Subject: slim digital micro servo for thin wings

Hello,

We sell kits for thin-winged gliders and small helicopters, and a 150 g walking robot. All of them need a slim digital micro servo, because ordinary micro servos stand out of our wings. We expect to take 5,000 a year. It is a premium product: buyers pay for fit and strength before price.

The servo lies flat in a frame that we cannot change. The frame grips flat broad faces 8 mm apart and leaves 24 mm for the length of the body. It screws to two ears on the mid-plane, 1 mm thick and 30 mm over both. Their 1.6 mm holes are 27 mm apart, 5.5 mm below the top face and square to the output axis. Height over the output end may be 30 mm at most, and mass with the lead 14 g.

At 6 V we need 0.10 N m rated (1 kg on a 10 mm arm), 0.31 N m stalled, and 750 degrees per second unloaded. Surfaces do jam, so a stall must not wreck it. Pulses of 800 to 2200 microseconds, centred on 1500, give 120 degrees, and wider pulses up to 200. It should answer a change of 4 microseconds. Supply is 3.5 to 8.4 V straight from the receiver.

Our arms have the 15-tooth, 3.9 mm spline and an M2 screw. The lead needs a JR plug and at least 150 mm of length. We fly in dry weather only. Our repair bench must be able to reach the gears without unsoldering anything.

You have the usual model-trade shop behind you: moulding, printing, sheet work, turning, milling, fine gear cutting, heat treatment, grinding, finishing and circuit assembly, with catalogue suppliers for motors, bearings, sensors and connectors.

Regards

---

## What a jammed surface does to an 8 mm servo

On a 10 mm arm, 0.31 N m is a push of 31 N, against 10 N at the rated load. The hard case is a stall: full torque, with those 31 N pulling sideways at the end of the spline. Unrestrained at 8.4 V, the motor would stall 68% harder: 8.4 / 6 for the voltage, times 1.2 for a winding chosen for speed. The board therefore holds the motor to a mean of 6 V and limits its current, and all the mechanics are sized for 0.31 N m.

Thickness rules everything else. Walls of 0.4 mm beside the wheels leave a room 7.2 mm wide, so no wheel can reach that diameter.

## Five meshes on two pins

A coreless motor, 7 mm across and 12 mm long, fits the thickness. It gives 44,000 rpm unloaded and could stall at 2.04 mN m, of which the board allows 1.7. The output needs 125 rpm, which at a reduction of about 293:1 is 36,600 rpm at the motor. A winding of just that speed would leave no reserve for friction in the train. The motor stands upright, parallel to the output, which keeps every gear a plain spur gear. Lying along the case, it would need a crown or bevel gear.

Four meshes would need 4.14:1 each. With a 7-tooth pinion that is a 29-tooth wheel, 8.7 mm across its pitch circle at module 0.3, our finest hob. It does not fit, so there are five: (23/7)² × (22/7)² × 22/8 = 293.2.

Five meshes in a row, each with its own axis, would take about 22 mm. Motor and output are only 13.15 mm apart. So four compound gears stack in pairs on two pins, and the drive zigzags between them. The centres are 4.35, 4.3 and 4.5 mm, all in one line. The five levels take 6.9 mm of height above the deck.

With 63% assumed through the train, the stall torque is 1.7 mN m × 293.2 × 0.63 = 0.31 N m. Without drag the arm would turn at 44,000 / 293.2 = 150 rpm, or 900 degrees per second. It still makes 750 against a drag of 2.04 × (1 − 36,600 / 44,000) = 0.34 mN m at the motor.

Most of the drag comes from the first wheel, at 1,170 radians per second. With grease of 0.1 Pa s filling the 0.2 mm gaps above and below, it takes π × 0.1 × 1,170 × 0.00344⁴ / 0.0002 = 0.00026 N m. That is 0.08 mN m at the motor, and the slower wheels add little.

## Small teeth, large forces

The output gear's pitch radius is 3.3 mm, so a stall puts 0.31 / 0.0033 = 94 N on its teeth. Spread over face times module (2.6 × 0.3 mm) that is already 120 MPa before any allowance for tooth form, and acetal yields at about half that. The output gear and all the compound gears are 16MnCr5, case-hardened. Faces widen from 0.5 mm at the motor to 2.6 mm at the output as the torque grows.

A 7-tooth pinion at 20 degrees is undercut unless its profile shift reaches 0.59; the slow ones have 0.6. Each wheel takes the negative shift that closes its mesh.

A hob cannot cut a pinion right beside a larger wheel, so each compound gear is two pieces. The pinion is hobbed right through its stub, and the wheel is broached to match and pressed on with retaining compound. The stub's teeth carry the torque as keys. Moulding one-piece gears from metal powder would need a tool for each, for 5,000 a year.

The motor pinion is brass. It carries under 2 N, and the motor's knurl can bite into it.

## An output shaft between two unequal bearings

Shaft and output gear are one turned piece, with the spline milled and the journals ground. The upper bearing is an MR74 (4 × 7 × 2 mm), which slips over the 3.9 mm spline. The lower one is a 692 (2 × 6 × 2.3 mm), tucked under the second wheel.

In the worst direction, 100 N from the teeth and 31 N from the rod give the upper bearing 100 × 6.05 / 9.15 + 31 × 14.25 / 9.15 = 114 N. Its static rating is 115 N. The next size, 8 mm outside, would leave no wall. With the rod pushing the opposite way, the lower bearing sees 51 N against 98 N.

Below its gear the shaft must drop past wheel tips 1.12 mm from its axis, so it is nowhere over 2 mm thick, apart from the fillet under the gear. The 1.9 mm neck bears 51 N × 4.35 mm / 0.67 mm³ = 330 MPa in a stall. The fillet's notch factor of 1.4 makes that 460, and the steel's core yields at about 600.

A push on the spline goes from the gear into a half ring on the case. The shoulder under the upper bearing keeps 0.1 mm of float, so the balls carry no thrust from it.

## A case cut across, not along

Two half shells, split along the mid-plane, would be simple to load. But every bearing bore would be two halves that the load pries apart, and the ears lie in that plane. Three sections cut across the output axis keep each bore in one piece. The middle one carries motor, pins and lower bearing, the top one the upper bearing and both ears, and the bottom one encloses the board.

All three are milled from 6061-T6 and anodised. Die casting will not fill 0.4 mm walls reliably or anodise cleanly, and a moulded plastic wall would have a small fraction of the stiffness. In a stall one ear takes up to 34 N across its thickness: 34 × 1.75 mm / 0.77 mm³ = 78 MPa in bending. The rod, 9.3 mm higher, also twists each ear with 31 × 9.3 / 2 = 144 N mm: 109 MPa in shear, 204 MPa combined, against the alloy's yield of about 275.

The gear pins are hardened and ground. They press into the deck, and the top case steadies them. The rear pin enters a round seat and the front one a slot, 0.1 mm longer than it is wide, because the pin distance scatters between two milled pieces.

Four M1.2 × 12 screws run through the upper two sections and reach 2.3 mm into the bottom one, where they form their own threads.

## Sensor, board and lead

A hollow-rotor potentiometer, with 220 degrees of track and no stops, sits under the lower bearing and reads the output shaft directly. A pulse step of 4 microseconds is 0.34 degrees. Slack of 0.01 mm at the edge of the shaft's flat, 0.56 mm from the flat's middle, would already be 1 degree. So the flat is 0.04 mm tight in the rotor.

The board, 6.9 × 13.9 mm, lies on ledges beside the motor. A 2 mm foam pad, squeezed to 1.4 mm, holds it there, and die-cut polyester films insulate the metal floors. The board reads supply and motor current. From the first instant of a jam it is to shorten the pulses so that the motor's mean current stays at 1.44 A, the current for 1.7 mN m. Single pulses may reach 2.5 A, as 8.4 V drives 2.4 A through the stalled motor. It is also to hold the arm to 750 degrees per second, so that the faster motor strikes a jam no harder. After 0.3 s of a stall it is to hold 0.47 A, which is 0.8 W in the 3.5 ohm motor.

The motor's two wires rise through a lobe of the motor cap. Three slack wires go to the potentiometer. The three 1 mm cores of the lead leave through a moulded TPE grommet, whose 0.8 mm slot grips them. Inside the case all wires are soldered, as there is no height for plugs.

## Building it and opening it again

Wheels go on their pinions, and bearings are bonded into the top and middle cases. Pins and motor follow, then the gears from fastest to slowest, the output shaft and the top case. The potentiometer goes on from below at mid-travel. The board is soldered and stuck to its pad, then the bottom case slides on, and grommet and screws close it.

For repair, four screws free the top case, which lifts off over the spline and bares the gears.

## Check against the brief

- **Frame:** met but for the screw heads. Faces 8 mm apart, body 23.5 mm long, ears and holes as given. The heads end level with the broad faces, with nothing to spare, and 0.05 mm of play round the screws can push them proud. They must shrink from 2 to 1.9 mm.
- **Height and mass:** met, 26.8 mm over the spline against 30, and 11 g plus about 1 g of lead against 14.
- **Torque:** to be tested. 0.31 N m rests on the assumed 63%. On that basis the rated 0.10 N m takes 0.54 mN m from the motor; how hot the 0.8 W makes its winding has to be worked out.
- **Speed:** to be tested on a greased train. At 6 V the motor can spare 0.34 mN m for drag and still give 750 degrees per second; the grease is estimated to take about 0.08.
- **Travel:** to be tested with the firmware, which sets the angle for each pulse. The 220 degrees of track cover both 120 and 200, and there is no mechanical stop.
- **4 microsecond response:** to be tested. Play in teeth and bores is estimated at 1.5 degrees at the arm. The sensor sees the arm move within it, but the motor must take up the play before it can correct. If the arm hunts there, the last mesh needs less backlash and its pinion a closer fit on the pin.
- **Surviving a stall:** to be tested. The upper bearing is at its static rating. The worst flank is estimated at 2400 MPa, also at its limit. Both need margin: the 3.2 mm of height still free allows wider faces and a longer bearing span. The front pin bends enough to bring its mesh close to losing overlap, so its slot must become shorter, and the pin distance must be held closer to allow that. The rotor's blow as a jam stops it is still to be calculated. The current limit depends on firmware, and without it the motor would stall 20% harder at 6 V and 68% at 8.4 V.
- **Supply of 3.5 to 8.4 V:** to be tested with that firmware. At low voltage speed falls, and below 5 V the stall torque too.
- **Spline, arm screw, plug and lead:** met, with 180 mm of lead.
- **Dry use:** met. Nothing is sealed.
- **Repair without unsoldering:** met.
- **5,000 a year at a premium price:** processes suit the number; not costed.

design.py (build123d, millimetres) builds the pieces and their assembly, and ends with product, the parts list, where each made piece names the folder of its shop programs. Its other words: bodies: what moves as one, the first standing still; joins: how the copies of a body hold; joints: a tree, each at 0 in the pose drawn; couples: gears, screws, belts and cables; cables: drawn only; order: each copy with the way it comes from, and how far; show: about six seconds of the product at work; stands: false if it is held, hung or bolted down; mounted: what a wall, door or bench holds; yearly: how many are made in a year; spec: the ratings, loads, sizes and flows of such a product; drives: what moves each axis; tools: tool points with their payload; tolerances: datums, sizes and fits that matter, by piece. Part 1 of 2:

FILE: design.py
import math
from collections import namedtuple

from build123d import *


# Case, outside. x crosses the thickness, y runs from the motor to the output, heights count from the motor cap.
CASE_L, CASE_W, CORNER_R = 23.5, 8, 1
BASE_Z, LOWER_SEAM_Z, UPPER_SEAM_Z, RECESS_Z, TOP_Z, OVAL_Z, COLLAR_Z = 3.3, 9, 15.2, 18.7, 23, 23.4, 23.7
SEAM_BREAK, EDGE_BREAK = 0.1, 0.1
RECESS, RECESS_R = 2.3, 1.1
END_BEVEL_L, END_BEVEL_H = 0.7, 0.25
OVAL_L, OVAL_W, OVAL_EDGE = 18.2, 7, 0.15
COLLAR_D, COLLAR_HOLE_D = 5.4, 4.3
LUG_SPAN, LUG_T, LUG_H, LUG_R = 30, 1, 4.6, 1
LUG_PITCH, LUG_HOLE_D, LUG_HOLE_Z = 27, 1.6, UPPER_SEAM_Z + LUG_H / 2
CAP_D, CAP_EDGE = 7.9, 0.15
LOBE_D, LOBE_OFFSET, LOBE_BLEND = 3.8, 3.7, 3.5
BASE_CHAMFER, FADE_FROM_R, FADE_TO_R = 0.2, 4.5, 5.5  # the chamfer fades out toward the motor cap

# Case screws, M1.2 x 12, on the centres of the corner radii
SCREW_D, SCREW_PITCH, SCREW_L = 1.2, 0.25, 12  # thread and length
SCREW_HEAD_D, SCREW_HEAD_H, SCREW_HEAD_R, SCREW_TURN = 2, 0.9, 0.5, 25
CROSS_L, CROSS_W, CROSS_DEPTH, CROSS_ANGLE = 1.8, 0.25, 0.6, 55
SCREW_HOLE_D = 1.3
SCREW_PILOT_D, SCREW_PILOT_DEPTH = 1.05, 3.5  # the smallest tap is M1.6, so the screws form their own threads
SCREW_SPOTS = [(sx * (CASE_W / 2 - CORNER_R), sy * (CASE_L / 2 - CORNER_R)) for sy in (-1, 1) for sx in (-1, 1)]

# Gear train: (23/7)^2 x (22/7)^2 x 22/8 = 293.2 to 1, four compound gears stacked in pairs on two pins
# Each list runs from the motor's mesh to the output's. All five have a contact ratio of 1.16 to 1.21.
# The steel flanks are case-hardened: the last three meshes bear up to 1370 MPa at rated load and 2400 MPa in a stall.
MODULE = 0.3
BACKLASH = 0.006  # off each pinion's teeth; with the wheels' and the play of bores and journals the output has about 1.5 degrees
WHEEL_BACKLASH = (0.05, 0.03, 0.03, 0.02, 0.015)  # off the wheels and the output gear: most in the fast meshes, whose play hardly reaches the output
Gear = namedtuple("Gear", "teeth shift tip_d angle")
FAST_PINION, SLOW_PINION, LAST_PINION = Gear(7, 0.45, 2.87, 25), Gear(7, 0.6, 2.94, 20), Gear(8, 0.65, 3.28, 20)
PINIONS = [FAST_PINION, FAST_PINION, SLOW_PINION, SLOW_PINION, LAST_PINION]
WHEEL_TEETH, WHEEL_DS, FACES = (23, 23, 22, 22, 22), (6.88, 6.76, 6.72, 6.72, 6.82), (0.5, 0.5, 0.7, 1.6, 2.6)
OUTPUT_Y, MOTOR_CENTRES, PIN_CENTRES, OUTPUT_CENTRES = 5.85, 4.35, 4.3, 4.5
REAR_PIN_Y = OUTPUT_Y - OUTPUT_CENTRES
FRONT_PIN_Y = REAR_PIN_Y - PIN_CENTRES
MOTOR_Y = FRONT_PIN_Y - MOTOR_CENTRES
AXES_Y = [MOTOR_Y, FRONT_PIN_Y, REAR_PIN_Y, FRONT_PIN_Y, REAR_PIN_Y, OUTPUT_Y]
DECK_Z, LEVEL_GAP, END_PLAY = 13, 0.2, 0.1
LEVELS = [DECK_Z + LEVEL_GAP * (k + 1) + sum(FACES[:k]) for k in range(5)]  # underside of each wheel, and of the output gear
GEAR_TOP_Z = LEVELS[4] + FACES[4]
# Each wheel is broached to the tooth stumps of its pinion's stub: their tips centre and hold it, and their flanks key it.
# Its bore lies outside the root fillets that the hob leaves, and it is pressed on with retaining compound
STUB_DS, WHEEL_BORES, STUB_PRESS = (2.2, 2.3, 2.3, 2.6), (1.95, 2, 2, 2.3), 0.01
STUB_BAND = 0.02  # how far a stub may be under size
STUB_FILLET_R = 0.1  # the turning tool leaves it under each pinion's shoulder
WHEEL_CSK_DS = [stub_d + 2 * STUB_FILLET_R for stub_d in STUB_DS]  # the countersink clears that fillet, so the wheel seats flat on the shoulder
STUB_LEAD_IN = 0.05  # the countersink gives the rest of the lead-in, and the thin wheels keep 0.35 of grip
TAIL_D, TAIL_L = 1.5, 0.1  # only this plain tail stands below a wheel, 0.11 or more from the tips of the next
# The pins are pressed into the deck, and all have one size, which enters the cover's seats. Every hardened bore is gauged, 1 to 1.02
PIN_HOLE_D, PINION_BORE, PIN_D, PIN_FOOT_D, PIN_DEPTH, PIN_L, PIN_TIP = 1, 1, 0.99, 1.02, 1.7, 10.6, 0.25
PIN_FOOT_L = PIN_DEPTH - EDGE_BREAK  # the thicker foot ends under the deck's countersink
SHIM_D, SHIM_T = 2, 0.1
PINION_FEET = [DECK_Z + SHIM_T, DECK_Z + SHIM_T, LEVELS[2] - TAIL_L, LEVELS[3] - TAIL_L]
PINION_HEADS = [PINION_FEET[2], PINION_FEET[3], LEVELS[4] - END_PLAY, GEAR_TOP_Z + END_PLAY]
MOTOR_PINION_Z, MOTOR_PINION_L = DECK_Z + 0.1, 1.2

# Bearings: bore, outside, width
# A stall with the push rod in its worst direction puts 114 N on the MR74 (C0 115 N) and 51 N on the 692 (C0 98 N).
UPPER_BEARING, LOWER_BEARING = (4, 7, 2), (2, 6, 2.3)
BOND_GAP, JOURNAL_PLAY = 0.02, 0.005  # outer rings are set in retaining compound, and the shaft slides into the inner ones
UPPER_SEAT_D, LOWER_SEAT_D = UPPER_BEARING[1] + BOND_GAP, LOWER_BEARING[1] + BOND_GAP
JOURNAL_D, LOWER_JOURNAL_D = UPPER_BEARING[0] - JOURNAL_PLAY, LOWER_BEARING[0] - JOURNAL_PLAY
UPPER_BEARING_Z, LOWER_SEAT_TOP_Z = 20.7, LEVELS[1] - LEVEL_GAP
LOWER_BEARING_Z = LOWER_SEAT_TOP_Z - LOWER_BEARING[2]

# Output shaft. Spline to the 15T / 3.9 servo arm standard, with an M2 arm screw.
SPLINE_TEETH, SPLINE_D, SPLINE_ROOT_D, SPLINE_L, SPLINE_TOP_Z, SPLINE_CHAMFER = 15, 3.9, 3.2, 3.2, 26.8, 0.35
ARM_SCREW_D, ARM_SCREW_PITCH, ARM_CSK_D = 2, 0.4, 2.4
ARM_THREAD_L, ARM_DRILL_D, ARM_DRILL_L = 4, 1.6, 5.2
RELIEF_W, SHOULDER_D, OUTPUT_TURN = 0.7, 4.8, 90
SHOULDER_Z = UPPER_BEARING_Z - END_PLAY  # the shaft floats, so the case screws cannot preload the bearings
NECK_D, NECK_R, NECK_Z = 1.9, 0.4, LEVELS[2]  # all of the shaft below its gear drops past the wheels' tips with 0.12 to spare
FOOT_D, SHAFT_FOOT_Z, FLAT_L, FLAT_ACROSS = 1.49, 9.5, 1.75, 1.24  # the flat sits 0.04 tight in the potentiometer, for the 0.34 degree dead band

# Motor and potentiometer
MOTOR_D, MOTOR_L, MOTOR_FACE_Z = 7, 12, 12.7
MOTOR_PILOT_D, MOTOR_PILOT_L, MOTOR_SHAFT_D, MOTOR_SHAFT_L = 2.98, 0.25, 1, 1.6
KNURL_D, KNURL_L, KNURL_RIBS, KNURL_DEPTH = 1.09, 1, 10, 0.14  # the shaft's straight knurl bites into the pinion
MOTOR_END_D, MOTOR_END_L, MOTOR_NOTCH_W, MOTOR_NOTCH_Y, MOTOR_TAB_PITCH, MOTOR_TAB_L = 6.6, 0.8, 2, 2.4, 1, 0.6
POT_W, POT_H, POT_R, POT_FLOOR, POT_ROTOR_D, POT_TOP_Z = 6.4, 2.2, 1.3, 0.2, 3.4, LOWER_BEARING_Z - END_PLAY
POT_HOLE_D, POT_HOLE_ACROSS, POT_PIN_OFFSET, POT_PIN_PITCH, POT_PIN_L = 1.5, 1.2, 2.2, 1.5, 0.7

# Case, inside
GEAR_ROOM_W, ROOM_W = 7.2, 7.1  # walls of 0.4 beside the wheels, and 0.45 beside motor and board
GEAR_ROOM_FRONT_Y, GEAR_ROOM_Z = -6.3, PINION_HEADS[2] + END_PLAY
OUTPUT_ROOM_FRONT_Y, OUTPUT_ROOM_Z = 2.3, PINION_HEADS[3] + END_PLAY
HOLLOW_D, HOLLOW_Y, HOLLOW_Z = 5.6, -6.9, 22.3
RING_RELIEF_D, LOWER_RELIEF_D, RING_RELIEF_H = 5.8, 4.4, 0.1  # the seats bear on the outer rings only
PIN_SEAT_TOP_Z = DECK_Z - PIN_DEPTH + PIN_L + END_PLAY
PIN_SLOT_L = 1.1  # the cover's front seat takes up 0.05 each way in the pins' distance, and its flanks bear the teeth's driving force
SPIGOT_H, SPIGOT_PLAY = 0.6, 0.03
LEAD_IN, THIN_LEAD_IN, SEAT_LEAD_IN = 0.3, 0.15, 0.08  # thin walls and the narrow step at the upper bearing leave room for less
THRUST_D, THRUST_H = 5.2, 0.2  # the output gear stands on this half ring, so no push on the spline reaches the balls
TRAY_MOTOR_W = 3.8
MOTOR_BORE_D, PILOT_HOLE_D, SHAFT_HOLE_D = 7.03, 3, 3
POT_POCKET_W, RIB_W, FRONT_POCKET_Y, FRONT_POCKET_Z = 6.5, 2, -3, 10.7
RIB_Y, BAR_Y = OUTPUT_Y - POT_POCKET_W / 2, OUTPUT_Y + POT_POCKET_W / 2  # the walls before and behind the potentiometer
CAP_FLOOR_Z, FLOOR_Z, LEDGE_Z = 0.5, 3.9, 6.2
BOARD_ROOM_END_Y, BOARD_ROOM_R, UNDER_ROOM_END_Y, UNDER_ROOM_R, LEDGE_W, WIRE_WAY_W = 10.4, 2.5, 10.2, 1.7, 0.4, 2.6

# Board, pad, films and grommet
BOARD_W, BOARD_T, BOARD_FRONT_Y, BOARD_END_Y, BOARD_FRONT_R = 6.9, 0.8, -3.6, 10.3, 0.5
WIRE_HOLE_D, WIRE_PITCH, MOTOR_WIRE_Y, POT_WIRE_Y, INNER_WIRE_D = 0.6, 1.5, -2.75, 3.1, 0.5
POT_WIRE_BOW = 0.9  # slack, so that the board can be soldered and lifted 4 mm clear of its place
FILM_W, FILM_L, FILM_T, FILM_R, FILM_Y = 6, 8.5, 0.1, 0.5, 2.5
CAP_FILM_D = 6.8  # under the motor's tabs
PAD_W, PAD_T, PAD_R = 6, 2, 0.5  # the rib squeezes it by 30%, which holds the board on its ledges
PAD_Z = (LEDGE_Z + BOARD_T + LOWER_SEAM_Z - SPIGOT_H - PAD_T) / 2  # drawn free, as far into the board as into the rib
LEAD_Y, CORE_D = 8.7, 1
GROMMET_W, GROMMET_L, GROMMET_H, GROMMET_R, GROMMET_SEAM = 5, 3.2, 1, 0.4, 0.12
GROMMET_NECK_W, GROMMET_NECK_L, GROMMET_NECK_R = 4.2, 2.2, 0.8
GROMMET_BARB, GROMMET_BARB_H = 0.3, 0.7
GROMMET_SLOT_L, GROMMET_SLOT_W = 3 * CORE_D, 0.8 * CORE_D  # grips the lead
LEAD_SPOTS = [(k * WIRE_PITCH, LEAD_Y) for k in (-1, 0, 1)]  # signal, plus, ground
MOTOR_SPOTS = [(k * WIRE_PITCH / 2, MOTOR_WIRE_Y) for k in (-1, 1)]
POT_SPOTS = [(k * POT_PIN_PITCH, POT_WIRE_Y) for k in (-1, 0, 1)]

# Plug to the JR servo standard: three sockets at 2.54 pitch for 0.64 square pins
PLUG_L, PLUG_W, PLUG_H, PLUG_BEVEL = 13.5, 7.7, 2.7, 0.45
PLUG_COLLAR_L, PLUG_COLLAR_W, PLUG_COLLAR_BEVEL = 4.5, 8, 0.2  # wider than the body, flush with its broad faces
PLUG_PITCH, PLUG_CAVITY, PLUG_PIN = 2.54, 2, 0.64
PLUG_NOSE, PLUG_MOUTH, LATCH_Y, LATCH_L, LATCH_W = 0.7, 1, 6, 3.5, 1.6
SOCKET_L, SOCKET_BOX_L, CRIMP_L, CRIMP_D, CRIMP_WAIST_D = 11, 5.5, 2, 1.5, 1.1
PLUG_AT, PLUG_TURN = (-19.5, 12.1, PLUG_H / 2), -21

# The middle core of the 180 mm lead, from behind the case to the plug: x, y, z, and how far the ribbon leans to its right
LEAD_LOOP = [(0, 12, 0.7, -90), (1.7, 16.2, 1.6, -60), (5.5, 20.1, 3, -35), (12.7, 26.2, 5.8, -10), (22, 26.3, 7.6, 0), (27.8, 22.4, 8.1, 5),
             (34.1, 14.8, 8.2, 10), (38.2, 2.2, 7.8, 13), (38.5, -10.4, 7, 15), (35.5, -19.5, 6, 15), (29.9, -26.3, 4.8, 12), (18.2, -30.6, 2.7, 10),
             (7.8, -30.6, 1.7, 10), (-2.3, -27.9, 1.7, 12), (-12.6, -20.5, 2.2, 18), (-17.5, -13.5, 2.3, 25), (-20.8, -6, 2.2, 32), (-22.1, 2.5, 1.8, 48)]
BEND_R = 3 * INNER_WIRE_D
UP = (Align.CENTER, Align.CENTER, Align.MIN)
DOWN = (Align.CENTER, Align.CENTER, Align.MAX)


def level(z):
    return Plane.XY.offset(z)


def point_h(d):
    """Height of a 118 degree drill point."""
    return d / 2 / math.tan(math.radians(59))


def involute(angle):
    return math.tan(angle) - angle


def wheel_gear(mesh):
    """The wheel of a mesh, with the profile shift that closes it on its pinion at their centre distance."""
    pinion, centres = PINIONS[mesh], abs(AXES_Y[mesh + 1] - AXES_Y[mesh])
    angle, teeth = math.radians(pinion.angle), pinion.teeth + WHEEL_TEETH[mesh]
    working = math.acos(MODULE * teeth / 2 * math.cos(angle) / centres)
    shifts = (involute(working) - involute(angle)) * teeth / (2 * math.tan(angle))
    return Gear(WHEEL_TEETH[mesh], round(shifts - pinion.shift, 3), WHEEL_DS[mesh], pinion.angle)


def gear_turn(axis):
    """How far the gear on one of the six axes is turned, so that its pinion meshes with the next wheel."""
    if axis == len(PINIONS):
        return OUTPUT_TURN
    toward, teeth = math.copysign(90, AXES_Y[axis + 1] - AXES_Y[axis]), WHEEL_TEETH[axis]
    past_gap = (gear_turn(axis + 1) - toward - 180) % (360 / teeth) - 180 / teeth
    return toward - past_gap * teeth / PINIONS[axis].teeth


def case_outline():
    with BuildSketch() as outline:
        RectangleRounded(CASE_W, CASE_L, CORNER_R)
    return outline.sketch


def oval(front_y, rear_y, width):
    """A round-ended room between two centres on the mid-plane."""
    with BuildSketch() as room:
        with Locations((0, (front_y + rear_y) / 2)):
            SlotCenterToCenter(rear_y - front_y, width, rotation=90)
    return room.sketch


def recesses():
    with BuildSketch() as corners:
        with GridLocations(CASE_W, CASE_L, 2, 2):
            RectangleRounded(2 * RECESS, 2 * RECESS, RECESS_R)
    return corners.sketch


def cap_outline():
    with BuildSketch() as cap:
        with Locations((0, MOTOR_Y)):
            Circle(CAP_D / 2)
        with Locations((0, MOTOR_Y + LOBE_OFFSET)):
            Circle(LOBE_D / 2)
        fillet([v for v in cap.vertices() if v.Y > MOTOR_Y + 1], LOBE_BLEND)
    return cap.sketch


def tray_outline():
    """The deck is sunk under the wheels and the motor pinion."""
    with BuildSketch() as tray:
        add(oval(FRONT_PIN_Y, REAR_PIN_Y, GEAR_ROOM_W))
        add(oval(MOTOR_Y, FRONT_PIN_Y, TRAY_MOTOR_W))
    return tray.sketch


def board_room(inset=0.0):
    """The bottom case's pocket, round about the motor and squarer at the lead's end."""
    with BuildSketch() as room:
        with Locations((0, MOTOR_Y)):
            Rectangle(ROOM_W - 2 * inset, BOARD_ROOM_END_Y - inset - MOTOR_Y, align=(Align.CENTER, Align.MIN))
        fillet(room.vertices().group_by(Axis.Y)[-1], BOARD_ROOM_R - inset)
        with Locations((0, MOTOR_Y)):
            Circle(ROOM_W / 2 - inset)
    return room.sketch


def under_board_room():
    with BuildSketch() as room:
        with Locations((0, MOTOR_Y)):
            Rectangle(ROOM_W - 2 * LEDGE_W, UNDER_ROOM_END_Y - MOTOR_Y, align=(Align.CENTER, Align.MIN))
        fillet(room.vertices().group_by(Axis.Y)[-1], UNDER_ROOM_R)
        with Locations((0, MOTOR_Y)):
            Circle(ROOM_W / 2)
    return room.sketch


def cap_room():
    """Room for the motor's tail, and the way of its wires up the lobe."""
    with BuildSketch() as room:
        with Locations((0, MOTOR_Y)):
            Circle(ROOM_W / 2)
        add(oval(MOTOR_Y, MOTOR_Y + LOBE_OFFSET, WIRE_WAY_W))
    return room.sketch


def lower_spigots():
    """A rib and an end bar that centre the middle case in the bottom case's pocket."""
    with BuildSketch() as pads:
        with Locations((0, RIB_Y)):
            Rectangle(CASE_W, RIB_W, align=(Align.CENTER, Align.MAX))
        with Locations((0, BAR_Y)):
            Rectangle(CASE_W, RIB_W, align=(Align.CENTER, Align.MIN))
        add(board_room(SPIGOT_PLAY), mode=Mode.INTERSECT)
    return pads.sketch


def gear_outline(gear, thinning=BACKLASH):
    """Involute teeth, the first on +x; each flank is two arcs through five points of the involute."""
    angle = math.radians(gear.angle)
    pitch_r = MODULE * gear.teeth / 2
    base_r, root_r, tip_r = pitch_r * math.cos(angle), pitch_r - MODULE * (1.25 - gear.shift), gear.tip_d / 2
    thickness = MODULE * (math.pi / 2 + 2 * gear.shift * math.tan(angle)) - thinning

    def flank(share, side):
        pressure = math.atan(share * math.sqrt((tip_r / base_r) ** 2 - 1))
        r, half = base_r / math.cos(pressure), thickness / (2 * pitch_r) + involute(angle) - involute(pressure)
        return r * math.cos(half), side * r * math.sin(half)

    with BuildSketch() as tooth:
        with BuildLine():
            for side in (-1, 1):
                Line((0, 0), flank(0, side))
                for shares in ((0, 0.4, 0.6), (0.6, 0.8, 1)):
                    ThreePointArc(*[flank(share, side) for share in shares])
            ThreePointArc(flank(1, -1), (tip_r, 0), flank(1, 1))
        make_face()
    with BuildSketch() as outline:
        Circle(root_r)
        with PolarLocations(0, gear.teeth):
            add(tooth.sketch)
    return outline.sketch


def wheel_hole(stage):
    """The drilled bore, with a broached groove for each tooth stump: tight on its tip, and as wide as a tooth without backlash."""
    stumps = PINIONS[stage + 1]._replace(tip_d=STUB_DS[stage] - STUB_PRESS)
    with BuildSketch() as hole:
        add(gear_outline(stumps, 0))
        Circle(WHEEL_BORES[stage] / 2)
    return hole.sketch


def turned(points):
    """Half section of a turned piece, from (radius, height) points."""
    with BuildSketch(Plane.XZ) as section:
        with BuildLine():
            Polyline(*points, close=True)
        make_face()
    return section.sketch


def make_top_case():
    seat_top = UPPER_BEARING_Z + UPPER_BEARING[2]
    with BuildPart() as case:
        with BuildSketch(level(UPPER_SEAM_Z)):
            add(case_outline())
        extrude(amount=TOP_Z - UPPER_SEAM_Z)
        with BuildSketch(level(RECESS_Z)):
            add(recesses())
        extrude(amount=TOP_Z - RECESS_Z, mode=Mode.SUBTRACT)
        with BuildSketch(Plane.YZ):
            with BuildLine():
                Polyline((CASE_L / 2 - END_BEVEL_L, TOP_Z), (CASE_L / 2, TOP_Z - END_BEVEL_H), (CASE_L / 2, TOP_Z), close=True)
            make_face()
            mirror(about=Plane.YZ)
        extrude(amount=CASE_W / 2, both=True, mode=Mode.SUBTRACT)
        # Raised oval, and the collar round the shaft
        with BuildSketch(level(TOP_Z)):
            SlotOverall(OVAL_L, OVAL_W, rotation=90)
        extrude(amount=OVAL_Z - TOP_Z)
        fillet(case.edges().group_by(Axis.Z)[-1], OVAL_EDGE)
        with Locations((0, OUTPUT_Y, OVAL_Z)):
            Cylinder(COLLAR_D / 2, COLLAR_Z - OVAL_Z, align=UP)
        fillet(case.edges().group_by(Axis.Z)[-1], OVAL_EDGE)
        # Mounting lugs on the mid-plane
        with BuildSketch(Plane.YZ):
            with Locations((0, LUG_HOLE_Z)):
                RectangleRounded(LUG_SPAN, LUG_H, LUG_R)
                with GridLocations(LUG_PITCH, 0, 2, 1):
                    Circle(LUG_HOLE_D / 2, mode=Mode.SUBTRACT)
        extrude(amount=LUG_T / 2, both=True)
        # Gear rooms, stepped to hold each stack down on its pin
        with BuildSketch(level(UPPER_SEAM_Z)):
            add(oval(GEAR_ROOM_FRONT_Y, OUTPUT_Y, GEAR_ROOM_W))
        extrude(amount=GEAR_ROOM_Z - UPPER_SEAM_Z, mode=Mode.SUBTRACT)
        chamfer(case.faces().sort_by(Axis.Z)[0].inner_wires()[0].edges(), THIN_LEAD_IN)
        with BuildSketch(level(GEAR_ROOM_Z)):
            add(oval(OUTPUT_ROOM_FRONT_Y, OUTPUT_Y, GEAR_ROOM_W))
        extrude(amount=OUTPUT_ROOM_Z - GEAR_ROOM_Z, mode=Mode.SUBTRACT)
        with Locations((0, HOLLOW_Y, GEAR_ROOM_Z)):
            Cylinder(HOLLOW_D / 2, HOLLOW_Z - GEAR_ROOM_Z, align=UP, mode=Mode.SUBTRACT)
        # Bearing seat and shaft hole
        with Locations((0, OUTPUT_Y, OUTPUT_ROOM_Z)):
            Cylinder(UPPER_SEAT_D / 2, seat_top - OUTPUT_ROOM_Z, align=UP, mode=Mode.SUBTRACT)
            Cone(UPPER_SEAT_D / 2 + SEAT_LEAD_IN, UPPER_SEAT_D / 2, SEAT_LEAD_IN, align=UP, mode=Mode.SUBTRACT)
        with Locations((0, OUTPUT_Y, seat_top)):
            Cylinder(RING_RELIEF_D / 2, RING_RELIEF_H, align=UP, mode=Mode.SUBTRACT)
            Cylinder(COLLAR_HOLE_D / 2, COLLAR_Z - seat_top, align=UP, mode=Mode.SUBTRACT)
        # Pin seats, a slot and a round one. The cover finds the front pin, the journal, the rear spigot and the rear pin one after the other
        with BuildSketch(level(GEAR_ROOM_Z)):
            with Locations((0, FRONT_PIN_Y)):
                SlotOverall(PIN_SLOT_L, PIN_HOLE_D, rotation=90)
        extrude(amount=PIN_SEAT_TOP_Z - GEAR_ROOM_Z, mode=Mode.SUBTRACT)
        chamfer(case.edges(Select.LAST).group_by(Axis.Z)[0], THIN_LEAD_IN)
        with Locations(Location((0, REAR_PIN_Y, OUTPUT_ROOM_Z), (180, 0, 0))):
            CounterSinkHole(PIN_HOLE_D / 2, PIN_HOLE_D / 2 + THIN_LEAD_IN, PIN_SEAT_TOP_Z - OUTPUT_ROOM_Z, 90)
        with Locations(level(RECESS_Z)), Locations(*SCREW_SPOTS):
            Hole(SCREW_HOLE_D / 2)
    return case.part


def make_middle_case():
    with BuildPart() as case:
        with BuildSketch(level(LOWER_SEAM_Z)):
            add(case_outline())
        extrude(amount=UPPER_SEAM_Z - LOWER_SEAM_Z)
        chamfer(case.edges().filter_by(Plane.XY), SEAM_BREAK)
        # Two half-round spigots centre the top case; the tall rear one carries the output gear's thrust face
        for y, top, way in ((GEAR_ROOM_FRONT_Y, UPPER_SEAM_Z + SPIGOT_H, 180), (OUTPUT_Y, LEVELS[4] - THRUST_H, 0)):
            with Locations((0, y, UPPER_SEAM_Z)):
                Cylinder(GEAR_ROOM_W / 2 - SPIGOT_PLAY, top - UPPER_SEAM_Z, 180, (0, 0, way), align=None)
            chamfer(case.edges().group_by(Axis.Z)[-1].filter_by(GeomType.CIRCLE), LEAD_IN)
        with Locations((0, OUTPUT_Y, LEVELS[4] - THRUST_H)):
            Cylinder(THRUST_D / 2, THRUST_H, 180, align=None)
        with BuildSketch(level(LOWER_SEAM_Z)):
            add(lower_spigots())
        extrude(amount=-SPIGOT_H)
        chamfer(case.edges().group_by(Axis.Z)[0], LEAD_IN)
        # Gear deck with the shaft hole, the motor's pilot and the pin seats
        with BuildSketch(level(DECK_Z)):
            add(tray_outline())
        extrude(amount=LEVELS[4] - DECK_Z, mode=Mode.SUBTRACT)
        for y, d in ((OUTPUT_Y, SHAFT_HOLE_D), (MOTOR_Y, PILOT_HOLE_D)):
            with Locations((0, y, LEVELS[4])):
                Hole(d / 2)
        with Locations((0, FRONT_PIN_Y, DECK_Z), (0, REAR_PIN_Y, DECK_Z)):
            CounterSinkHole(PIN_HOLE_D / 2, PIN_HOLE_D / 2 + EDGE_BREAK, PIN_DEPTH, 90)
        # From below: the potentiometer's pocket with a lead-in at each side, and a pocket that saves weight
        for front_y, rear_y, top in ((RIB_Y, BAR_Y, POT_TOP_Z), (FRONT_POCKET_Y, RIB_Y - RIB_W, FRONT_POCKET_Z)):
            with BuildSketch(level(top)):
                with Locations((0, front_y)):
                    RectangleRounded(POT_POCKET_W, rear_y - front_y, POT_R, align=(Align.CENTER, Align.MIN))
            extrude(amount=-top, mode=Mode.SUBTRACT)
        with BuildSketch(level(LOWER_SEAM_Z)):
            with Locations((0, OUTPUT_Y)):
                RectangleRounded(POT_POCKET_W + 2 * LEAD_IN, POT_POCKET_W - 2 * POT_R + 4 * LEAD_IN, 2 * LEAD_IN)
        extrude(amount=1.5 * LEAD_IN, taper=45, mode=Mode.SUBTRACT)
        # Motor bore and bearing seat, from below
        for y, d, mouth, top in ((MOTOR_Y, MOTOR_BORE_D, LOWER_SEAM_Z, MOTOR_FACE_Z), (OUTPUT_Y, LOWER_SEAT_D, POT_TOP_Z, LOWER_SEAT_TOP_Z)):
            with Locations((0, y, mouth)):
                Cylinder(d / 2, top - mouth, align=UP, mode=Mode.SUBTRACT)
                Cone(d / 2 + THIN_LEAD_IN, d / 2, THIN_LEAD_IN, align=UP, mode=Mode.SUBTRACT)
        with Locations((0, OUTPUT_Y, LOWER_SEAT_TOP_Z)):
            Cylinder(LOWER_RELIEF_D / 2, RING_RELIEF_H, align=UP, mode=Mode.SUBTRACT)
        with Locations(level(UPPER_SEAM_Z)), Locations(*SCREW_SPOTS):
            Hole(SCREW_HOLE_D / 2)
    return case.part


def chamfer_fade():
    """What is left in the base's chamfer round the motor cap."""
    with BuildPart() as fade:
        with Locations((0, MOTOR_Y, BASE_Z)):
            Cone(FADE_FROM_R, FADE_TO_R, BASE_CHAMFER, align=UP)
        with BuildSketch(level(BASE_Z)):
            add(case_outline())
        extrude(amount=BASE_CHAMFER, mode=Mode.INTERSECT)
    return fade.part


def make_bottom_case():
    with BuildPart() as case:
        with BuildSketch(level(BASE_Z)):
            add(case_outline())
        extrude(amount=LOWER_SEAM_Z - BASE_Z)
        chamfer(case.edges().group_by(Axis.Z)[0], BASE_CHAMFER)
        add(chamfer_fade())
        with BuildSketch():
            add(cap_outline())
        extrude(amount=BASE_Z)
        chamfer(case.edges().group_by(Axis.Z)[0], CAP_EDGE)
        # Board room with its ledges, and the motor's room in the cap
        for room, floor in ((board_room(), LEDGE_Z), (under_board_room(), FLOOR_Z), (cap_room(), CAP_FLOOR_Z)):
            with BuildSketch(level(floor)):
                add(room)
            extrude(amount=LOWER_SEAM_Z - floor, mode=Mode.SUBTRACT)
        mouth = case.faces().sort_by(Axis.Z)[-1].inner_wires()[0]
        chamfer(mouth.edges(), THIN_LEAD_IN)
        with BuildSketch(level(BASE_Z)):
            with Locations((0, LEAD_Y)):
                RectangleRounded(GROMMET_NECK_W, GROMMET_NECK_L, GROMMET_NECK_R)
        extrude(amount=FLOOR_Z - BASE_Z, mode=Mode.SUBTRACT)
        # Pilot holes for the case screws
        with Locations(level(LOWER_SEAM_Z)), Locations(*SCREW_SPOTS):
            CounterSinkHole(SCREW_PILOT_D / 2, SCREW_HOLE_D / 2, SCREW_PILOT_DEPTH, 90)
    return case.part


def make_output_shaft():
    journal_r, lower_r, foot_r, neck_r = JOURNAL_D / 2, LOWER_JOURNAL_D / 2, FOOT_D / 2, NECK_D / 2
    spline_z, flat_top = SPLINE_TOP_Z - SPLINE_L, SHAFT_FOOT_Z + FLAT_L
    with BuildPart() as shaft:
        revolve(turned([
            (0, SHAFT_FOOT_Z), (foot_r - LEAD_IN, SHAFT_FOOT_Z), (foot_r, SHAFT_FOOT_Z + LEAD_IN), (foot_r, flat_top),
            (lower_r, flat_top + LEAD_IN), (lower_r, NECK_Z - LEAD_IN), (neck_r, NECK_Z), (neck_r, LEVELS[4]),
            (SHOULDER_D / 2, LEVELS[4]), (SHOULDER_D / 2, SHOULDER_Z), (journal_r, SHOULDER_Z),
            (journal_r, spline_z - RELIEF_W - LEAD_IN), (journal_r - LEAD_IN, spline_z - RELIEF_W), (SPLINE_ROOT_D / 2, spline_z - RELIEF_W),
            (SPLINE_ROOT_D / 2, spline_z), (SPLINE_D / 2, spline_z), (SPLINE_D / 2, SPLINE_TOP_Z - SPLINE_CHAMFER),
            (SPLINE_D / 2 - SPLINE_CHAMFER, SPLINE_TOP_Z), (0, SPLINE_TOP_Z)]), Axis.Z)
        fillet(shaft.edges().filter_by(GeomType.CIRCLE).filter_by(lambda e: math.isclose(e.radius, neck_r)).sort_by(Axis.Z)[-1], NECK_R)
        with BuildSketch(level(LEVELS[4])):
            add(gear_outline(wheel_gear(4), WHEEL_BACKLASH[4]))
        extrude(amount=FACES[4])
        # Right-angled vee grooves of the spline
        with BuildSketch(level(spline_z)):
            with PolarLocations(SPLINE_ROOT_D / 2, SPLINE_TEETH, start_angle=180):
                Polygon((0, 0), (SPLINE_CHAMFER, -SPLINE_CHAMFER), (SPLINE_CHAMFER, SPLINE_CHAMFER), align=None)
        extrude(amount=SPLINE_L, mode=Mode.SUBTRACT)
        with Locations((0, 0, SPLINE_TOP_Z)):
            CounterSinkHole(ARM_SCREW_D / 2, ARM_CSK_D / 2, ARM_THREAD_L, 90)
            Hole(ARM_DRILL_D / 2, ARM_DRILL_L)
        with Locations((foot_r - FLAT_ACROSS, 0, SHAFT_FOOT_Z)):
            Box(foot_r, 2 * foot_r, FLAT_L, align=(Align.MAX, Align.CENTER, Align.MIN), mode=Mode.SUBTRACT)
    return shaft.part


def pinion_blank(stage):
    """Outside of a pinion before hobbing, as (radius, height) from its foot: the tail, the stub with its lead-in, the teeth."""
    stub_r, tip_r = STUB_DS[stage] / 2, PINIONS[stage + 1].tip_d / 2
    stub, shoulder, head = (z - PINION_FEET[stage] for z in (LEVELS[stage], LEVELS[stage] + FACES[stage], PINION_HEADS[stage]))
    return [(TAIL_D / 2, 0), (TAIL_D / 2, stub), (stub_r - STUB_LEAD_IN, stub), (stub_r, stub + STUB_LEAD_IN), (stub_r, shoulder), (tip_r, shoulder), (tip_r, head)]


def pinion(stage):
    blank = pinion_blank(stage)
    (tip_r, shoulder), (_, length) = blank[-2:]
    with BuildPart() as gear:
        extrude(gear_outline(PINIONS[stage + 1]), amount=length)
        revolve(turned([*blank[:-2], (2 * tip_r, shoulder), (2 * tip_r, 0)]), Axis.Z, mode=Mode.SUBTRACT)
        with Locations(Rotation(180, 0, 0)):
            CounterSinkHole(PINION_BORE / 2, PINION_BORE / 2 + EDGE_BREAK, counter_sink_angle=90)
    return gear.part


def wheel(stage):
    with BuildPart() as gear:
        with BuildSketch():
            add(gear_outline(wheel_gear(stage), WHEEL_BACKLASH[stage]))
            add(wheel_hole(stage), mode=Mode.SUBTRACT)
        extrude(amount=FACES[stage])
        with Locations((0, 0, FACES[stage])):
            Cone(0, WHEEL_CSK_DS[stage] / 2, WHEEL_CSK_DS[stage] / 2, align=DOWN, mode=Mode.SUBTRACT)
    return gear.part


def make_first_pinion():
    return pinion(0)


def make_second_pinion():
    return pinion(1)


def make_third_pinion():
    return pinion(2)


def make_fourth_pinion():
    return pinion(3)


def make_first_wheel():
    return wheel(0)


def make_second_wheel():
    return wheel(1)


def make_third_wheel():
    return wheel(2)


def make_fourth_wheel():
    return wheel(3)


def make_motor_pinion():
    with BuildPart() as gear:
        extrude(gear_outline(PINIONS[0]), amount=MOTOR_PINION_L)
        with Locations(Rotation(180, 0, 0)):
            CounterSinkHole(MOTOR_SHAFT_D / 2, MOTOR_SHAFT_D / 2 + EDGE_BREAK, counter_sink_angle=90)
    return gear.part


def make_control_board():
    with BuildPart() as board:
        with BuildSketch() as outline:
            with Locations((0, BOARD_FRONT_Y)):
                Rectangle(BOARD_W, BOARD_END_Y - BOARD_FRONT_Y, align=(Align.CENTER, Align.MIN))
            fillet(outline.vertices().group_by(Axis.Y)[-1], BOARD_ROOM_R)
            fillet(outline.vertices().group_by(Axis.Y)[0], BOARD_FRONT_R)
            with Locations(*LEAD_SPOTS, *MOTOR_SPOTS, *POT_SPOTS):
                Circle(WIRE_HOLE_D / 2, mode=Mode.SUBTRACT)
        extrude(amount=BOARD_T)
    return board.part


def make_insulating_film():
    with BuildPart() as film:
        with BuildSketch():
            RectangleRounded(FILM_W, FILM_L, FILM_R)
        extrude(amount=FILM_T)
    return film.part


def make_cap_film():
    with BuildPart() as film:
        with BuildSketch():
            Circle(CAP_FILM_D / 2)
        extrude(amount=FILM_T)
    return film.part


def make_board_pad():
    """At its free thickness."""
    with BuildPart() as pad:
        with BuildSketch():
            RectangleRounded(PAD_W, RIB_W, PAD_R)
        extrude(amount=PAD_T)
    return pad.part


def make_grommet():
    """The origin lies in the base of the case: flange below, neck and barb above."""
    neck_h = FLOOR_Z - BASE_Z
    with BuildPart() as grommet:
        with BuildSketch():
            RectangleRounded(GROMMET_W, GROMMET_L, GROMMET_R)
        extrude(amount=-GROMMET_H)
        fillet(grommet.edges().group_by(Axis.Z)[0], GROMMET_R / 2)
        with BuildSketch():
            RectangleRounded(GROMMET_NECK_W, GROMMET_NECK_L, GROMMET_NECK_R)
        extrude(amount=neck_h)
        with BuildSketch(level(neck_h)):
            RectangleRounded(GROMMET_NECK_W + 2 * GROMMET_BARB, GROMMET_NECK_L + 2 * GROMMET_BARB, GROMMET_NECK_R + GROMMET_BARB)
        with BuildSketch(level(neck_h + GROMMET_BARB_H)):
            RectangleRounded(GROMMET_NECK_W, GROMMET_NECK_L, GROMMET_NECK_R)
        loft()
        with BuildSketch():
            SlotOverall(GROMMET_SLOT_L, GROMMET_SLOT_W)
        extrude(amount=BASE_Z, both=True, mode=Mode.SUBTRACT)
        # Seam along the row of wires, across the flange and up its ends
        with Locations((0, 0, -GROMMET_H)):
            Box(GROMMET_W, GROMMET_SEAM, GROMMET_SEAM, (45, 0, 0), mode=Mode.SUBTRACT)
        with GridLocations(GROMMET_W, 0, 2, 1):
            Box(GROMMET_SEAM, GROMMET_SEAM, GROMMET_H, (0, 0, 45), DOWN, mode=Mode.SUBTRACT)
    return grommet.part


def bearing_ring(sizes, outer):
    """One ring of a ball bearing; the outer one is drawn with the balls and their cage"""
    bore, outside, width = sizes
    race, recess = (outside - bore) / 8, width / 10
    with BuildPart() as ring:
        if outer:
            Cylinder(outside / 2, width, align=UP)
            with Locations((0, 0, 0), (0, 0, width - recess)):
                Cylinder(outside / 2 - race, recess, align=UP, mode=Mode.SUBTRACT)
            Cylinder(bore / 2 + race + SPIGOT_PLAY, width, align=UP, mode=Mode.SUBTRACT)
        else:
            Cylinder(bore / 2 + race, width, align=UP)
            Cylinder(bore / 2, width, align=UP, mode=Mode.SUBTRACT)
        seat_r = (outside if outer else bore) / 2
        chamfer([e for e in ring.edges().filter_by(GeomType.CIRCLE) if math.isclose(e.radius, seat_r)], EDGE_BREAK)
    return ring.part


def make_upper_bearing_outer():
    return bearing_ring(UPPER_BEARING, True)


def make_upper_bearing_inner():
    return bearing_ring(UPPER_BEARING, False)


def make_lower_bearing_outer():
    return bearing_ring(LOWER_BEARING, True)


def make_lower_bearing_inner():
    return bearing_ring(LOWER_BEARING, False)


def make_gear_pin():
    foot_r, shank_r = PIN_FOOT_D / 2, PIN_D / 2
    with BuildPart() as pin:
        revolve(turned([(0, 0), (foot_r - THIN_LEAD_IN, 0), (foot_r, THIN_LEAD_IN), (foot_r, PIN_FOOT_L), (shank_r, PIN_FOOT_L),
                        (shank_r, PIN_L - PIN_TIP), (shank_r - PIN_TIP, PIN_L), (0, PIN_L)]), Axis.Z)
    return pin.part


def make_shim():
    with BuildPart() as shim:
        with BuildSketch():
            Circle(SHIM_D / 2)
            Circle(PIN_HOLE_D / 2, mode=Mode.SUBTRACT)
        extrude(amount=SHIM_T)
    return shim.part


def make_motor():
    """Can, pilot, and brush cap with the tabs of the two leads in its notch; the origin is the middle of the front face."""
    with BuildPart() as motor:
        Cylinder(MOTOR_D / 2, MOTOR_L - MOTOR_END_L, align=DOWN)
        chamfer(motor.edges().group_by(Axis.Z)[-1], LEAD_IN)
        with Locations((0, 0, MOTOR_END_L - MOTOR_L)):
            Cylinder(MOTOR_END_D / 2, MOTOR_END_L, align=DOWN)
        Cylinder(MOTOR_PILOT_D / 2, MOTOR_PILOT_L, align=UP)
        with Locations((0, MOTOR_NOTCH_Y, -MOTOR_L)):
            Box(MOTOR_NOTCH_W, MOTOR_END_D, MOTOR_END_L, align=(Align.CENTER, Align.MIN, Align.MIN), mode=Mode.SUBTRACT)
            with GridLocations(MOTOR_TAB_PITCH, 0, 2, 1):
                Box(INNER_WIRE_D, MOTOR_TAB_L, INNER_WIRE_D, align=(Align.CENTER, Align.MIN, Align.MIN))
        with Locations((0, 0, MOTOR_PILOT_L)):
            Hole(MOTOR_SHAFT_D / 2 + SPIGOT_PLAY / 2, MOTOR_PILOT_L + MOTOR_L - MOTOR_END_L)
    return motor.part


def make_motor_rotor():
    """Only the shaft is drawn; the coil lies inside the bought unit."""
    with BuildPart() as rotor:
        with Locations((0, 0, MOTOR_SHAFT_L)):
            Cylinder(MOTOR_SHAFT_D / 2, MOTOR_SHAFT_L + MOTOR_L - MOTOR_END_L, align=DOWN)
        chamfer(rotor.edges().group_by(Axis.Z)[-1], EDGE_BREAK)
        with BuildSketch(level(MOTOR_SHAFT_L - 2 * EDGE_BREAK)):
            Circle(KNURL_D / 2)
        extrude(amount=-KNURL_L)
        with BuildSketch(level(MOTOR_SHAFT_L)):
            with PolarLocations(KNURL_D / 2 - KNURL_DEPTH, KNURL_RIBS):
                Polygon((0, 0), (KNURL_DEPTH, -KNURL_DEPTH), (KNURL_DEPTH, KNURL_DEPTH), align=None)
        extrude(amount=-KNURL_L - 2 * EDGE_BREAK, mode=Mode.SUBTRACT)
    return rotor.part

def make_potentiometer():
    """Square body with three solder pins; the origin is the middle of its top face."""
    with BuildPart() as body:
        with BuildSketch():
            RectangleRounded(POT_W, POT_W, POT_R)
        extrude(amount=-POT_H)
        chamfer(body.edges().group_by(Axis.Z)[-1], LEAD_IN)
        Hole(POT_ROTOR_D / 2 + SPIGOT_PLAY, POT_H - POT_FLOOR)
        with Locations(*[(x, POT_PIN_OFFSET, -POT_H) for x, _ in POT_SPOTS]):
            Box(INNER_WIRE_D, INNER_WIRE_D / 2, POT_PIN_L, align=DOWN)
    return body.part


def make_potentiometer_rotor():
    with BuildPart() as rotor:
        with BuildSketch() as d_hole:
            Circle(POT_HOLE_D / 2)
            with Locations((POT_HOLE_D / 2 - POT_HOLE_ACROSS, 0)):
                Rectangle(POT_HOLE_D, POT_HOLE_D, align=(Align.MAX, Align.CENTER), mode=Mode.SUBTRACT)
        with Locations((0, 0, -END_PLAY)):
            Cylinder(POT_ROTOR_D / 2, POT_H - POT_FLOOR - END_PLAY, align=DOWN)
        extrude(d_hole.sketch, amount=-POT_H, mode=Mode.SUBTRACT)
        chamfer(rotor.faces().sort_by(Axis.Z)[-1].inner_wires()[0].edges(), LEAD_IN)
    return rotor.part


def make_case_screw():
    with BuildPart() as screw:
        Cylinder(SCREW_HEAD_D / 2, SCREW_HEAD_H, align=UP)
        fillet(screw.edges().group_by(Axis.Z)[-1], SCREW_HEAD_R)
        Cylinder(SCREW_D / 2, SCREW_L, align=DOWN)
        chamfer(screw.edges().group_by(Axis.Z)[0], SCREW_PITCH / 2)
        # Cross recess
        for plane in (Plane.XZ, Plane.YZ):
            with BuildSketch(plane):
                with Locations((0, SCREW_HEAD_H)):
                    Trapezoid(CROSS_L, 2 * CROSS_DEPTH, CROSS_ANGLE, rotation=180)
            extrude(amount=CROSS_W / 2, both=True, mode=Mode.SUBTRACT)
    return screw.part


def make_plug_housing():
    """The origin is the middle of the wire end; the sockets open toward +y."""
    with BuildPart() as plug:
        for width, length, bevel in ((PLUG_COLLAR_W, PLUG_COLLAR_L, PLUG_COLLAR_BEVEL), (PLUG_W, PLUG_L, PLUG_BEVEL)):
            with BuildSketch(Plane.XZ) as section:
                Rectangle(width, PLUG_H)
                chamfer(section.vertices().group_by(Axis.Y)[-1], bevel)
            extrude(amount=-length)
        for size, length in ((PLUG_CAVITY, PLUG_L - PLUG_NOSE), (PLUG_MOUTH, PLUG_L)):
            with BuildSketch(Plane.XZ) as cavities:
                with GridLocations(PLUG_PITCH, 0, 3, 1):
                    Rectangle(size, size)
                if size == PLUG_CAVITY:
                    chamfer([v for v in cavities.vertices().group_by(Axis.Y)[-1] if abs(v.X) > PLUG_PITCH], PLUG_BEVEL / 2)
            extrude(amount=-length, mode=Mode.SUBTRACT)
        # Latch windows in the underside
        with Locations((0, LATCH_Y + LATCH_L / 2, 0)), GridLocations(PLUG_PITCH, 0, 3, 1):
            Box(LATCH_W, LATCH_L, PLUG_H, align=DOWN, mode=Mode.SUBTRACT)
    return plug.part


def make_socket_contact():
    """Insulation crimp, wire crimp and the box that takes the pin, along +y."""
    with BuildPart() as contact:
        with BuildSketch(Plane.XZ):
            Circle(CRIMP_D / 2)
        extrude(amount=-CRIMP_L)
        with BuildSketch(Plane.XZ):
            Circle(CRIMP_WAIST_D / 2)
        extrude(amount=-SOCKET_L)
        with BuildSketch(Plane.XZ.offset(-SOCKET_L)):
            RectangleRounded(PLUG_CAVITY, PLUG_CAVITY, PLUG_BEVEL)
        extrude(amount=SOCKET_BOX_L)
        with BuildSketch(Plane.XZ.offset(-SOCKET_L)):
            Rectangle(PLUG_PIN, PLUG_PIN)
        extrude(amount=SOCKET_BOX_L - PLUG_NOSE, mode=Mode.SUBTRACT)
    return contact.part


def plug_point(x, y):
    """A point on the plug's mid-plane, in the product's frame."""
    turn = math.radians(PLUG_TURN)
    return [PLUG_AT[0] + x * math.cos(turn) - y * math.sin(turn), PLUG_AT[1] + x * math.sin(turn) + y * math.cos(turn), PLUG_AT[2]]


def lead_core(side):
    """One core from its hole in the board to its socket: side 1 is the signal, 0 plus, -1 ground."""
    x, exit_z = -side * CORE_D, BASE_Z - GROMMET_H
    ahead = Vector(plug_point(0, 1)) - Vector(PLUG_AT)
    way = [(Vector(at_x, LEAD_Y, z), Vector(0, 0, -1)) for at_x, z in ((-side * WIRE_PITCH, LEDGE_Z), (x, FLOOR_Z), (x, exit_z))]
    middle = [Vector(0, LEAD_Y, LEAD_LOOP[0][2]), *[Vector(row[:3]) for row in LEAD_LOOP], Vector(PLUG_AT)]
    for before, here, after, row in zip(middle, middle[1:], middle[2:], LEAD_LOOP):
        along = ((here - before).normalized() + (after - here).normalized()).normalized()
        right = along.cross(Vector(0, 0, 1)).normalized()
        lean = math.radians(row[3])
        way.append((here + (right.cross(along) * math.cos(lean) + right * math.sin(lean)) * side * CORE_D, along))
    way += [(Vector(plug_point(side * PLUG_PITCH, y)), ahead) for y in (0, PLUG_L - PLUG_NOSE - SOCKET_L)]
    return [["case", list(at), list(heading)] for at, heading in way]


def motor_wire(hole_x):
    """From a tab in the brush cap, up the lobe of the motor cap, and out to its hole in the board."""
    x, z = math.copysign(MOTOR_TAB_PITCH / 2, hole_x), MOTOR_FACE_Z - MOTOR_L + INNER_WIRE_D / 2
    return [["case", [x, MOTOR_Y + MOTOR_NOTCH_Y + MOTOR_TAB_L, z], [0, 1, 0]],
            *[["case", [at_x, MOTOR_WIRE_Y, at_z], [0, 0, 1]] for at_x, at_z in ((x, z + BEND_R), (x, FLOOR_Z), (hole_x, LEDGE_Z))]]


def pot_wire(x, y):
    """Forward from a pin at the back of the potentiometer, in a slack bow over the controller, and down into the board."""
    pin_y, z = OUTPUT_Y + POT_PIN_OFFSET, POT_TOP_Z - POT_H - POT_PIN_L + INNER_WIRE_D / 2
    return [["case", [x, pin_y, z], [1, -1, 0]], ["case", [x + POT_WIRE_BOW, (pin_y + y) / 2, z], [0, -1, 0]], ["case", [x, y, LEDGE_Z + BOARD_T], [0, 0, -1]]]


if __name__ == "__main__":
    pin, shim, screw, contact = make_gear_pin(), make_shim(), make_case_screw(), make_socket_contact()
    turns = [(0, 0, gear_turn(axis)) for axis in range(len(AXES_Y))]
    assembly = Compound(children=[
        Location((0, 0, 0)) * make_bottom_case(),  # Bottom case-1
        Location((0, 0, 0)) * make_middle_case(),  # Middle case-1
        Location((0, 0, 0)) * make_top_case(),  # Top case-1
        *[Location((x, y, RECESS_Z), (0, 0, SCREW_TURN)) * screw for x, y in SCREW_SPOTS],  # Case screw
        Location((0, OUTPUT_Y, 0), turns[5]) * make_output_shaft(),  # Output shaft-1
        Location((0, OUTPUT_Y, UPPER_BEARING_Z)) * make_upper_bearing_outer(),  # Upper bearing outer-1
        Location((0, OUTPUT_Y, UPPER_BEARING_Z)) * make_upper_bearing_inner(),  # Upper bearing inner-1
        Location((0, OUTPUT_Y, LOWER_BEARING_Z)) * make_lower_bearing_outer(),  # Lower bearing outer-1
        Location((0, OUTPUT_Y, LOWER_BEARING_Z)) * make_lower_bearing_inner(),  # Lower bearing inner-1
        *[Location((0, y, DECK_Z - PIN_DEPTH)) * pin for y in (FRONT_PIN_Y, REAR_PIN_Y)],  # Gear pin
        *[Location((0, y, DECK_Z)) * shim for y in (FRONT_PIN_Y, REAR_PIN_Y)],  # Shim
        Location((0, FRONT_PIN_Y, PINION_FEET[0]), turns[1]) * make_first_pinion(),  # First pinion-1
        Location((0, FRONT_PIN_Y, LEVELS[0]), turns[1]) * make_first_wheel(),  # First wheel-1
        Location((0, REAR_PIN_Y, PINION_FEET[1]), turns[2]) * make_second_pinion(),  # Second pinion-1
        Location((0, REAR_PIN_Y, LEVELS[1]), turns[2]) * make_second_wheel(),  # Second wheel-1
        Location((0, FRONT_PIN_Y, PINION_FEET[2]), turns[3]) * make_third_pinion(),  # Third pinion-1
        Location((0, FRONT_PIN_Y, LEVELS[2]), turns[3]) * make_third_wheel(),  # Third wheel-1
        Location((0, REAR_PIN_Y, PINION_FEET[3]), turns[4]) * make_fourth_pinion(),  # Fourth pinion-1
        Location((0, REAR_PIN_Y, LEVELS[3]), turns[4]) * make_fourth_wheel(),  # Fourth wheel-1
        Location((0, MOTOR_Y, MOTOR_FACE_Z)) * make_motor(),  # Motor-1
        Location((0, MOTOR_Y, MOTOR_FACE_Z)) * make_motor_rotor(),  # Motor rotor-1
        Location((0, MOTOR_Y, MOTOR_PINION_Z), turns[0]) * make_motor_pinion(),  # Motor pinion-1
        Location((0, OUTPUT_Y, POT_TOP_Z)) * make_potentiometer(),  # Potentiometer-1
        Location((0, OUTPUT_Y, POT_TOP_Z), turns[5]) * make_potentiometer_rotor(),  # Potentiometer rotor-1
        Location((0, 0, LEDGE_Z)) * make_control_board(),  # Control board-1
        Location((0, FILM_Y, FLOOR_Z)) * make_insulating_film(),  # Insulating film-1
        Location((0, MOTOR_Y, CAP_FLOOR_Z)) * make_cap_film(),  # Cap film-1
        Location((0, RIB_Y - RIB_W / 2, PAD_Z)) * make_board_pad(),  # Board pad-1
        Location((0, LEAD_Y, BASE_Z)) * make_grommet(),  # Grommet-1
        Location(PLUG_AT, (0, 0, PLUG_TURN)) * make_plug_housing(),  # Plug housing-1
        *[Location(plug_point(k * PLUG_PITCH, PLUG_L - PLUG_NOSE - SOCKET_L), (0, 0, PLUG_TURN)) * contact for k in (-1, 0, 1)],  # Socket contact
    ])

ALUMINIUM, ANODISED = "aluminium 6061-T6", "#20242c anodised aluminium"
GEAR_STEEL = "case-hardening steel 16MnCr5"
MOTOR = "coreless DC motor 7 x 12 mm with knurled 1 mm shaft and two leads, 6 V, 44000 rpm, 2.04 mN m and 1.73 A stalled"
POT = "rotary potentiometer 5 kOhm, 6.4 mm, hollow D rotor without end stops, 220 degrees of track"
PLUG = "JR servo plug, 3 crimp sockets at 2.54 mm, 3 A"
UPPER, LOWER = "open ball bearing MR74 4 x 7 x 2, C0 115 N", "open ball bearing 692 2 x 6 x 2.3, C0 98 N"
STAGES = ("First", "Second", "Third", "Fourth")
RATIOS = [teeth / pinion.teeth for teeth, pinion in zip(WHEEL_TEETH, PINIONS)]
ABOVE, BELOW = [0, 0, 1], [0, 0, -1]

product = {
    "name": "Slim digital micro servo",
    "yearly": 5000,
    "pieces": {
        "Top case": {"folder": "top_case", "material": ALUMINIUM, "finish": ANODISED},
        "Middle case": {"folder": "middle_case", "material": ALUMINIUM, "finish": ANODISED},
        "Bottom case": {"folder": "bottom_case", "material": ALUMINIUM, "finish": ANODISED},
        "Output shaft": {"folder": "output_shaft", "material": GEAR_STEEL, "finish": "#70747b steel"},
        **{f"{stage} {kind}": {"folder": f"{stage.lower()}_{kind}", "material": GEAR_STEEL, "finish": "steel"} for stage in STAGES for kind in ("wheel", "pinion")},
        "Motor pinion": {"folder": "motor_pinion", "material": "brass C360", "finish": "brass"},
        "Gear pin": {"folder": "gear_pin", "material": "bearing steel 100Cr6", "finish": "steel"},
        "Control board": {"folder": "control_board", "material": "FR4", "finish": "green plastic"},
        "Insulating film": {"folder": "insulating_film", "material": "PET", "finish": "#d9a531 plastic"},
        "Cap film": {"folder": "cap_film", "material": "PET", "finish": "#d9a531 plastic"},
        "Board pad": {"folder": "board_pad", "material": "foam", "finish": "dark grey foam"},
        "Grommet": {"folder": "grommet", "material": "TPE", "finish": "black rubber"},
        "Motor": {"bought": MOTOR, "material": "steel", "finish": "nickel", "grams": 2.3},
        "Motor rotor": {"bought": MOTOR, "material": "steel", "finish": "steel", "grams": 0.08},
        "Potentiometer": {"bought": POT, "material": "PBT-GF30", "finish": "black plastic", "grams": 0.17},
        "Potentiometer rotor": {"bought": POT, "material": "acetal (POM)", "finish": "white plastic", "grams": 0.03},
        "Upper bearing outer": {"bought": UPPER, "material": "bearing steel 100Cr6", "finish": "steel", "grams": 0.2},
        "Upper bearing inner": {"bought": UPPER, "material": "bearing steel 100Cr6", "finish": "steel", "grams": 0.08},
        "Lower bearing outer": {"bought": LOWER, "material": "bearing steel 100Cr6", "finish": "steel", "grams": 0.23},
        "Lower bearing inner": {"bought": LOWER, "material": "bearing steel 100Cr6", "finish": "steel", "grams": 0.06},
        "Shim": {"bought": "shim washer 1 x 2 x 0.1", "material": "spring steel", "finish": "steel", "grams": 0.002},
        "Case screw": {"bought": "thread-forming pan head screw M1.2 x 12, cross recess", "material": "steel", "finish": "nickel", "grams": 0.1,
                       "threads": [{"male": True, "d": SCREW_D, "pitch": -SCREW_PITCH, "from": [0, 0, 0], "to": [0, 0, -SCREW_L]}]},
        "Plug housing": {"bought": PLUG, "material": "PA6", "finish": "#23262d plastic", "grams": 0.16},
        "Socket contact": {"bought": PLUG, "material": "phosphor bronze", "finish": "gold", "grams": 0.05},
    },
    "tolerances": {f"{stage} pinion": {"features": [{"at": [stub_d / 2, 0, z + face / 2 - foot], "size": [-STUB_BAND, 0]}]}
                   for stage, stub_d, z, face, foot in zip(STAGES, STUB_DS, LEVELS, FACES, PINION_FEET)},
    "bodies": {
        "case": ["Bottom case-1"],
        "output": ["Output shaft-1", "Upper bearing inner-1", "Lower bearing inner-1", "Potentiometer rotor-1"],
        **{f"{stage.lower()} gear": [f"{stage} pinion-1", f"{stage} wheel-1"] for stage in STAGES},
        "rotor": ["Motor rotor-1", "Motor pinion-1"],
    },
    "joins": [
        *[[f"{stage} wheel-1", f"{stage} pinion-1", "press"] for stage in STAGES],
        ["Motor pinion-1", "Motor rotor-1", "press"], ["Gear pin-1", "Middle case-1", "press"], ["Gear pin-2", "Middle case-1", "press"],
        ["Upper bearing outer-1", "Top case-1", "glue"], ["Lower bearing outer-1", "Middle case-1", "glue"],
        ["Motor-1", "Middle case-1", "glue"], ["Potentiometer-1", "Middle case-1", "glue"],
        # Pad and films are self-adhesive; the board stays with the middle case when the bottom case is drawn off
        ["Board pad-1", "Middle case-1", "glue"], ["Control board-1", "Board pad-1", "glue"],
        ["Insulating film-1", "Bottom case-1", "glue"], ["Cap film-1", "Bottom case-1", "glue"],
        ["Grommet-1", "Bottom case-1", "snap"],
    ],
    "joints": [
        # 120 degrees over the rated 800 to 2200 microseconds, 200 over the widest pulses; there is no stop
        {"name": "output", "type": "hinge", "on": "case", "moves": "output", "at": [0, OUTPUT_Y, UPPER_BEARING_Z], "axis": ABOVE, "range": [-100, 100]},
        *[{"name": f"{stage.lower()} gear", "type": "hinge", "on": "case", "moves": f"{stage.lower()} gear", "at": [0, y, z], "axis": ABOVE}
          for stage, y, z in zip(STAGES, AXES_Y[1:], LEVELS)],
        {"name": "rotor", "type": "hinge", "on": "case", "moves": "rotor", "at": [0, MOTOR_Y, MOTOR_FACE_Z], "axis": ABOVE},
    ],
    "couples": [
        {"follows": "fourth gear", "drive": "output", "ratio": -RATIOS[4], "between": ["Fourth pinion-1", "Output shaft-1"]},
        {"follows": "third gear", "drive": "fourth gear", "ratio": -RATIOS[3], "between": ["Third pinion-1", "Fourth wheel-1"]},
        {"follows": "second gear", "drive": "third gear", "ratio": -RATIOS[2], "between": ["Second pinion-1", "Third wheel-1"]},
        {"follows": "first gear", "drive": "second gear", "ratio": -RATIOS[1], "between": ["First pinion-1", "Second wheel-1"]},
        {"follows": "rotor", "drive": "first gear", "ratio": -RATIOS[0], "between": ["Motor pinion-1", "First wheel-1"]},
    ],
    # At 6 V, with the current limited to 1.44 A: 1.7 mN m x 293.2 x 63% = 0.31 N m stalled.
    # 44000 rpm / 293.2 is 900 degrees a second without drag, and the board holds the arm to 750
    "drives": [{"joint": "output", "by": ["Motor-1", "Motor rotor-1"], "rated": 0.1, "peak": 0.31, "speed": 750, "brake": False}],
    "tools": [{"on": "Output shaft-1", "at": [0, OUTPUT_Y, SPLINE_TOP_Z], "payload_kg": 1}],  # the rated load pulls on the user's 10 mm arm, which is left off
